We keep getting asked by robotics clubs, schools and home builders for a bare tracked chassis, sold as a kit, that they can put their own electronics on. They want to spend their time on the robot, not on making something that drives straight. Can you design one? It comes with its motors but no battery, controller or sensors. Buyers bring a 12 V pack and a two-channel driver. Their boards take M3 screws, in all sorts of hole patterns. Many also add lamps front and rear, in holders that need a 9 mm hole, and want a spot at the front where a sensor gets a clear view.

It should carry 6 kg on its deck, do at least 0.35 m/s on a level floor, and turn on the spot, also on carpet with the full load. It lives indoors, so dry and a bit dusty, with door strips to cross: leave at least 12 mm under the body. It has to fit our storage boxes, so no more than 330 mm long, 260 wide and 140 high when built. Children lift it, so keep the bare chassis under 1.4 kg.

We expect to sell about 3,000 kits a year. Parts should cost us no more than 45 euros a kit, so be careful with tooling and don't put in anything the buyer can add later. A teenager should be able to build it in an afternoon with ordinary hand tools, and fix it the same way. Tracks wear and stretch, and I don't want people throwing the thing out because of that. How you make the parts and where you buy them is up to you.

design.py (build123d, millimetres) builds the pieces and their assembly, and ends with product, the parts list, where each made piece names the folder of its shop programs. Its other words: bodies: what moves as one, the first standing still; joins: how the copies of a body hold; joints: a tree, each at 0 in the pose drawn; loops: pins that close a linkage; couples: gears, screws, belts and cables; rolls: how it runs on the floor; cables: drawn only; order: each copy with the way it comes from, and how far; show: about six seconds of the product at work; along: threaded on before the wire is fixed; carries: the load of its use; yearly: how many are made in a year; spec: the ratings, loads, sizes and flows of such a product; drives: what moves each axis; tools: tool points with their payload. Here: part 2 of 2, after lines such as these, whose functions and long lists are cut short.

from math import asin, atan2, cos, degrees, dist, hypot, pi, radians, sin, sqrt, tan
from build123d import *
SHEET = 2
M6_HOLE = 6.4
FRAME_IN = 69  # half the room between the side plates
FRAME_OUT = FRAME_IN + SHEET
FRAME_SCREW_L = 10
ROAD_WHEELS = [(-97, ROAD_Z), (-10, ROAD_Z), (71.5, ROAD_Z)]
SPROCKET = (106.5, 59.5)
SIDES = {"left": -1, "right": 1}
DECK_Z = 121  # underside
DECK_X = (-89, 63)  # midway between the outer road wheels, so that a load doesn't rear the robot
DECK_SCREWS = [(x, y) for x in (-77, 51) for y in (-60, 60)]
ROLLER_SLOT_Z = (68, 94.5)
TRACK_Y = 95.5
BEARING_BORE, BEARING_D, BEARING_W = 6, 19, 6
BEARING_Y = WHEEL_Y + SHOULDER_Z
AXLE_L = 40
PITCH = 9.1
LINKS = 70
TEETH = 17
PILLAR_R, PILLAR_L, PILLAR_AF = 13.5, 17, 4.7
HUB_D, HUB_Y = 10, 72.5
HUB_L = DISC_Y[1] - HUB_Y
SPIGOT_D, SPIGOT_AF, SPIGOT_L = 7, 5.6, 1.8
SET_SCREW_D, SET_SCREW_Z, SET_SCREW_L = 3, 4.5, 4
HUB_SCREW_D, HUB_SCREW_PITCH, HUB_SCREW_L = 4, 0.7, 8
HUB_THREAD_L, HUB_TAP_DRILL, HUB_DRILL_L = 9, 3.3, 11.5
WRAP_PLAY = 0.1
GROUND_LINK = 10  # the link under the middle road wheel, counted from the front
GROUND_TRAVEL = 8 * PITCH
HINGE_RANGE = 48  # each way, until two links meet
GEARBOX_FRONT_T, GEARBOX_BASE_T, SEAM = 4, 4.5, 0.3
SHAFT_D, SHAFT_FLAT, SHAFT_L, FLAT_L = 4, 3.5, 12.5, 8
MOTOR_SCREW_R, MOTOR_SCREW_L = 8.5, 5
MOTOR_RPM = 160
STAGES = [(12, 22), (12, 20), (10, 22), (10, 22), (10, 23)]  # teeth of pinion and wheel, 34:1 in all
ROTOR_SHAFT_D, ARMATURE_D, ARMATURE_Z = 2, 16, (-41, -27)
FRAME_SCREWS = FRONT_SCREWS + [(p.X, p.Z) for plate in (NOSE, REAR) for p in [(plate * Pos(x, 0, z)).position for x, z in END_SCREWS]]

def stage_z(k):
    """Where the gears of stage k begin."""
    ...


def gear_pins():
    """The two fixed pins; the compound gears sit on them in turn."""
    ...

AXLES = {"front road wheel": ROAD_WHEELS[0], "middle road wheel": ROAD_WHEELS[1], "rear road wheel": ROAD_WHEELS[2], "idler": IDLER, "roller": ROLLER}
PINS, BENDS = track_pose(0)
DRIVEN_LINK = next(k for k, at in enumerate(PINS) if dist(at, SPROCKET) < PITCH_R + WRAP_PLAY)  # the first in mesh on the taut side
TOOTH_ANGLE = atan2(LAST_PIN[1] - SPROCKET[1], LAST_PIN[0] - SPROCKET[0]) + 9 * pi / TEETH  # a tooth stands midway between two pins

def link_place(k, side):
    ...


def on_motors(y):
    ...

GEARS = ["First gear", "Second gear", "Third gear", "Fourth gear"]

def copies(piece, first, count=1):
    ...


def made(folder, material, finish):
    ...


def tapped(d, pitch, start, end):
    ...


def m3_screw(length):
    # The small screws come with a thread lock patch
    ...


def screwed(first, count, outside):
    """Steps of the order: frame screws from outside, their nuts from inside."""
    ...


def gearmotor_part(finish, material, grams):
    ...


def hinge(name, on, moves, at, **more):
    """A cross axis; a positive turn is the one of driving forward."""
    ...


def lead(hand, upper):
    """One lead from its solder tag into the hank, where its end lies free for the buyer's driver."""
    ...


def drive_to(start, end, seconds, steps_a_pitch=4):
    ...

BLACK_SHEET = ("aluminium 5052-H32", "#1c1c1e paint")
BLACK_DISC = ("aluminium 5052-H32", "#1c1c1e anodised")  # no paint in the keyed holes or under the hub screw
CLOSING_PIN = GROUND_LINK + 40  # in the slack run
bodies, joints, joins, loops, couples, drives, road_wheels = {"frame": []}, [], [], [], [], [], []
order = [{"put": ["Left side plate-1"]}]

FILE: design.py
for k, plate in enumerate(["Front deck-1", "Nose plate-1", "Rear plate-1"]):  # each is screwed on before the next comes
    order += [{"put": [plate], "from": [0, 1, 0], "travel": 30}, *screwed(2 * k + 1, 2, [0, -1, 0])]
order += [{"put": ["Right side plate-1"], "from": [0, 1, 0], "travel": 30}, *screwed(len(FRAME_SCREWS) + 1, len(FRAME_SCREWS), [0, 1, 0])]
for s, (hand, side) in enumerate(SIDES.items()):
    out, inboard, n = [0, side, 0], [0, -side, 0], s + 1

    # Sprocket, on the gearmotor's shaft
    sprocket = f"{hand} sprocket"
    pillars, inner_screws, outer_screws = copies("Pillar", 3 * s + 1, 3), copies("Pillar screw", 3 * s + 1, 3), copies("Pillar screw", 3 * s + 7, 3)
    bodies[sprocket] = [f"{piece}-{n}" for piece in ("Output shaft", "Hub", "Set screw", "Inner sprocket disc", "Outer sprocket disc", "Hub screw")] + pillars + inner_screws + outer_screws
    joints.append(hinge(sprocket, "frame", sprocket, (SPROCKET[0], side * FRAME_IN, SPROCKET[1])))
    drives.append({"joint": sprocket, "by": [f"Gearbox-{n}", f"Output shaft-{n}"], "rated": 0.29, "peak": 0.93, "speed": MOTOR_RPM * 6, "brake": False})

    # Gear train, from the output back to the rotor
    driver, wheel_copy = sprocket, f"Output shaft-{n}"
    for k, piece in reversed(list(enumerate(["Motor rotor", *GEARS]))):
        name, (x, y) = f"{hand} {piece.lower()}", gear_pins()[(k - 1) % 2] if k else (0, 0)
        bodies[name] = [f"{piece}-{n}"]
        joints.append(hinge(name, "frame", name, (on_motors(FRAME_IN)[s] * Pos(x, y, stage_z(k) if k else ARMATURE_Z[1])).position))
        couples.append({"follows": name, "drive": driver, "ratio": -STAGES[k][1] / STAGES[k][0], "between": [f"{piece}-{n}", wheel_copy], "unit": True})
        driver, wheel_copy = name, f"{piece}-{n}"
    gearmotor = [f"{piece}-{n}" for piece in ("Gearbox", "Motor can", "Motor end cap", "Motor rotor", *GEARS, "Output shaft")] + copies("Motor magnet", 2 * s + 1, 2)
    order += [
        {"put": gearmotor, "path": [[0, -side * 15, 0], [0, 0, -60]]},
        {"put": copies("Motor screw", 2 * s + 1, 2), "from": out, "travel": 15},
    ]

    # Free wheels
    for k, (axle, (x, z)) in enumerate(AXLES.items(), len(AXLES) * s + 1):
        name = f"{hand} {axle}"
        bodies[name] = [f"Wheel-{k}", f"Bearing outer ring-{k}"]
        carrier = f"{hand} tensioner" if axle == "roller" else "frame"
        if axle == "roller":
            # With its nut slackened the roller's axle is set anywhere in its slot. The range runs from the slot's foot to the new track
            # at its running sag; the 21 mm of slot above come free as the hinges wear
            bodies[carrier] = [f"{piece}-{k}" for piece in ("Axle bolt", "Bearing inner ring", "Short spacer", "Long spacer", "Axle lock nut")]
            joints.append({"name": carrier, "type": "slide", "on": "frame", "moves": carrier, "at": [x, side * FRAME_OUT, z], "axis": [0, 0, 1],
                           "range": [round(ROLLER_SLOT_Z[0] - z - (M6_HOLE - BEARING_BORE) / 2, 1), WRAP_PLAY], "holds_by": [f"Axle lock nut-{k}", f"{hand.title()} side plate-1"]})
        joints.append(hinge(name, carrier, name, (x, side * (BEARING_Y + BEARING_W / 2), z)))
        joins.append([f"Bearing outer ring-{k}", f"Wheel-{k}", "press"])
        if (x, z) in ROAD_WHEELS:
            road_wheels.append([name, f"Wheel-{k}"])
        order += [
            {"group": name, "steps": [
                {"put": [f"Wheel-{k}"]},
                {"put": [f"Bearing outer ring-{k}", f"Bearing inner ring-{k}"], "from": out, "travel": 10},
                {"put": [f"Axle bolt-{k}"], "from": out, "travel": 45},
                {"put": [f"Short spacer-{k}"], "from": inboard, "travel": 36},
                {"put": [f"Long spacer-{k}"], "from": inboard, "travel": 30}]},
            {"put": [f"@{name}"], "from": out, "travel": 20},
            {"put": [f"Axle lock nut-{k}"], "from": inboard, "travel": 12},  # set by angle: until the spacers have no end play, then an eighth of a turn
        ]
    order += [
        {"group": sprocket, "steps": [
            {"put": [f"Inner sprocket disc-{n}"]},
            {"put": pillars, "from": out, "travel": 10},
            {"put": inner_screws, "from": inboard, "travel": 15},
            {"put": [f"Hub-{n}"], "from": inboard, "travel": 25},
            {"put": [f"Outer sprocket disc-{n}"], "from": out, "travel": 10},
            {"put": outer_screws, "from": out, "travel": 15},
            {"put": [f"Hub screw-{n}"], "from": out, "travel": 12}]},
        {"put": [f"@{sprocket}"], "from": out, "travel": 45},
        {"put": [f"Set screw-{n}"], "from": [cos(TOOTH_ANGLE), 0, sin(TOOTH_ANGLE)], "travel": 10},
    ]

    # Track: every link with its pin is a body. The ground link slides under the road wheels, the others hang on it pin by pin, and one pin closes the loop.
    links, pins = copies("Track link", LINKS * s + 1, LINKS), copies("Track pin", LINKS * s + 1, LINKS)
    names = [f"{hand} link {k + 1}" for k in range(LINKS)]
    at = [[x, side * TRACK_Y, z] for x, z in PINS]
    bodies.update({name: [link, pin] for name, link, pin in zip(names, links, pins)})
    joins += [[pin, link, "press"] for pin, link in zip(pins, links)]  # by the knurl, in the outboard knuckle
    joints.append({"name": f"{hand} track", "type": "slide", "on": "frame", "moves": names[GROUND_LINK - 1], "at": at[GROUND_LINK - 1], "axis": [1, 0, 0], "range": [-GROUND_TRAVEL, GROUND_TRAVEL]})
    for k in [*range(GROUND_LINK, CLOSING_PIN), *range(GROUND_LINK - 1, CLOSING_PIN - LINKS, -1)]:
        joint = hinge(f"{hand} pin {k % LINKS + 1}", names[k - 1], names[k], at[k], limp=True, range=[round(end - BENDS[k]) for end in (-HINGE_RANGE, HINGE_RANGE)])
        joints.append(joint if k >= GROUND_LINK else {**joint, "on": names[k], "moves": names[k - 1], "axis": [0, 1, 0]})
    loops.append({"between": [names[CLOSING_PIN - 1], names[CLOSING_PIN]], "at": at[CLOSING_PIN], "axis": [0, 1, 0]})
    couples.append({"follows": f"{hand} track", "drive": sprocket, "ratio": TEETH * PITCH / 360, "between": [links[DRIVEN_LINK], f"Outer sprocket disc-{n}"]})
    for k in range(CLOSING_PIN - LINKS, CLOSING_PIN):
        place = Plane(link_place(k, side))
        way = {"from": list(place.z_dir), "travel": 12}
        if k == CLOSING_PIN - 1:  # the last link is swung up from inside the loop
            way = {"turn": {"at": at[k], "axis": [0, -1, 0], "angle": 35}, "path": [list(place.x_dir * 2), list(place.z_dir * -14), [0, side * 45, 0]]}
        order.append({"put": [links[k]], **way})
        if k > CLOSING_PIN - LINKS:
            order.append({"put": [pins[k]], "from": out, "travel": 42})
    order.append({"put": [pins[CLOSING_PIN]], "from": out, "travel": 42})
order += [{"put": ["Top deck-1"], "from": [0, 0, 1], "travel": 20}, *screwed(2 * len(FRAME_SCREWS) + 1, len(DECK_SCREWS), [0, 0, 1])]

product = {
    "name": "Tracked robot chassis kit",
    "yearly": 3000,
    "pieces": {
        "Left side plate": made("left_side_plate", *BLACK_SHEET),
        "Right side plate": made("right_side_plate", *BLACK_SHEET),
        "Top deck": made("top_deck", *BLACK_SHEET),
        "Front deck": made("front_deck", *BLACK_SHEET),
        "Nose plate": made("nose_plate", *BLACK_SHEET),
        "Rear plate": made("rear_plate", *BLACK_SHEET),
        "Inner sprocket disc": made("inner_sprocket_disc", *BLACK_DISC),
        "Outer sprocket disc": made("outer_sprocket_disc", *BLACK_DISC),
        "Hub": {**made("hub", "aluminium 6061-T6", "aluminium"), "threads": [
            tapped(HUB_SCREW_D, HUB_SCREW_PITCH, [0, 0, HUB_L + SPIGOT_L], [0, 0, HUB_L + SPIGOT_L - HUB_THREAD_L]),
            tapped(SET_SCREW_D, 0.5, [HUB_D / 2, 0, SET_SCREW_Z], [SHAFT_D / 2, 0, SET_SCREW_Z])]},
        "Wheel": made("wheel", "acetal (POM)", "black plastic"),
        "Long spacer": made("long_spacer", "PA6", "#e6e4d2 plastic"),
        "Short spacer": made("short_spacer", "PA6", "#e6e4d2 plastic"),
        "Track link": made("track_link", "ABS", "#2b2c2e plastic"),
        "Track pin": made("track_pin", "cold-heading steel C10C", "zinc steel"),
        "Gearbox": {**gearmotor_part("steel", "steel", 32), "threads": [tapped(3, 0.5, [x, 0, 0], [x, 0, -GEARBOX_FRONT_T]) for x in (-MOTOR_SCREW_R, MOTOR_SCREW_R)]},
        "Motor can": gearmotor_part("zinc steel", "steel", 19),
        "Motor magnet": gearmotor_part("dark grey plastic", "ferrite", 6),
        "Motor end cap": gearmotor_part("steel", "steel", 4),
        "Motor rotor": gearmotor_part("copper", "steel", 24),
        **{gear: gearmotor_part("steel", "hardened steel", grams) for gear, grams in zip(GEARS, (0.6, 0.6, 0.9, 1.3))},
        "Output shaft": gearmotor_part("steel", "steel", 3.7),
        "Bearing outer ring": {"bought": "BEARING 626"},
        "Bearing inner ring": {"bought": "BEARING 626"},
        "Axle bolt": {"bought": f"ISO7045 M6x{AXLE_L}"},
        "Axle lock nut": {"bought": "ISO7040 M6"},
        "Frame screw": m3_screw(FRAME_SCREW_L),
        "Frame nut": {"bought": "ISO4032 M3"},
        "Pillar screw": m3_screw(FRAME_SCREW_L),
        "Motor screw": m3_screw(MOTOR_SCREW_L),
        "Set screw": {"bought": f"ISO4026 M3x{SET_SCREW_L}"},
        "Hub screw": {"bought": "truss head screw JIS B 1111 M4x8, thread lock patch", "finish": "zinc steel", "material": "steel",
                      "threads": [{"male": True, "d": HUB_SCREW_D, "pitch": HUB_SCREW_PITCH, "from": [0, 0, 0], "to": [0, 0, -HUB_SCREW_L]}]},
        "Pillar": {"bought": "brass hexagon pillar M3 x 17, tapped through", "finish": "brass", "material": "brass",
                   "threads": [tapped(3, 0.5, [0, 0, 0], [0, 0, PILLAR_L])]},
    },
    "bodies": bodies,
    "joins": joins,
    "joints": joints,
    "loops": loops,
    "couples": couples,
    "drives": drives,
    "rolls": {"along": [-1, 0, 0], "wheels": road_wheels},  # the road wheels roll on the track, and the track lies on the floor
    # Supply: 12 V from the buyer's battery and two-channel H-bridge; the kit has no board, switch, encoder or brake.
    # Left and right motor: two 22 AWG leads each, with free ends, 0.2 A running free.
    "cables": [lead(hand, upper) for hand in SIDES for upper in (True, False)],
    "order": order,
    "show": drive_to(0, GROUND_TRAVEL, 2) + drive_to(GROUND_TRAVEL, -GROUND_TRAVEL, 4),
    # The load is spread over the top deck, whose middle lies midway between the outer road wheels. With all 6 kg there, the buyer's driver
    # takes 0.3 s or more to full speed or to stop, on ramps of 10 degrees at most.
    "tools": [{"on": "Top deck-1", "at": [sum(DECK_X) / 2, 0, DECK_Z + SHEET], "payload_kg": 6}],
    "carries": [{"on": ["Top deck-1"], "newtons": 59}],
    "spec": {"size": [300, 230, 124], "grams": 1200, "volts": 12},
}
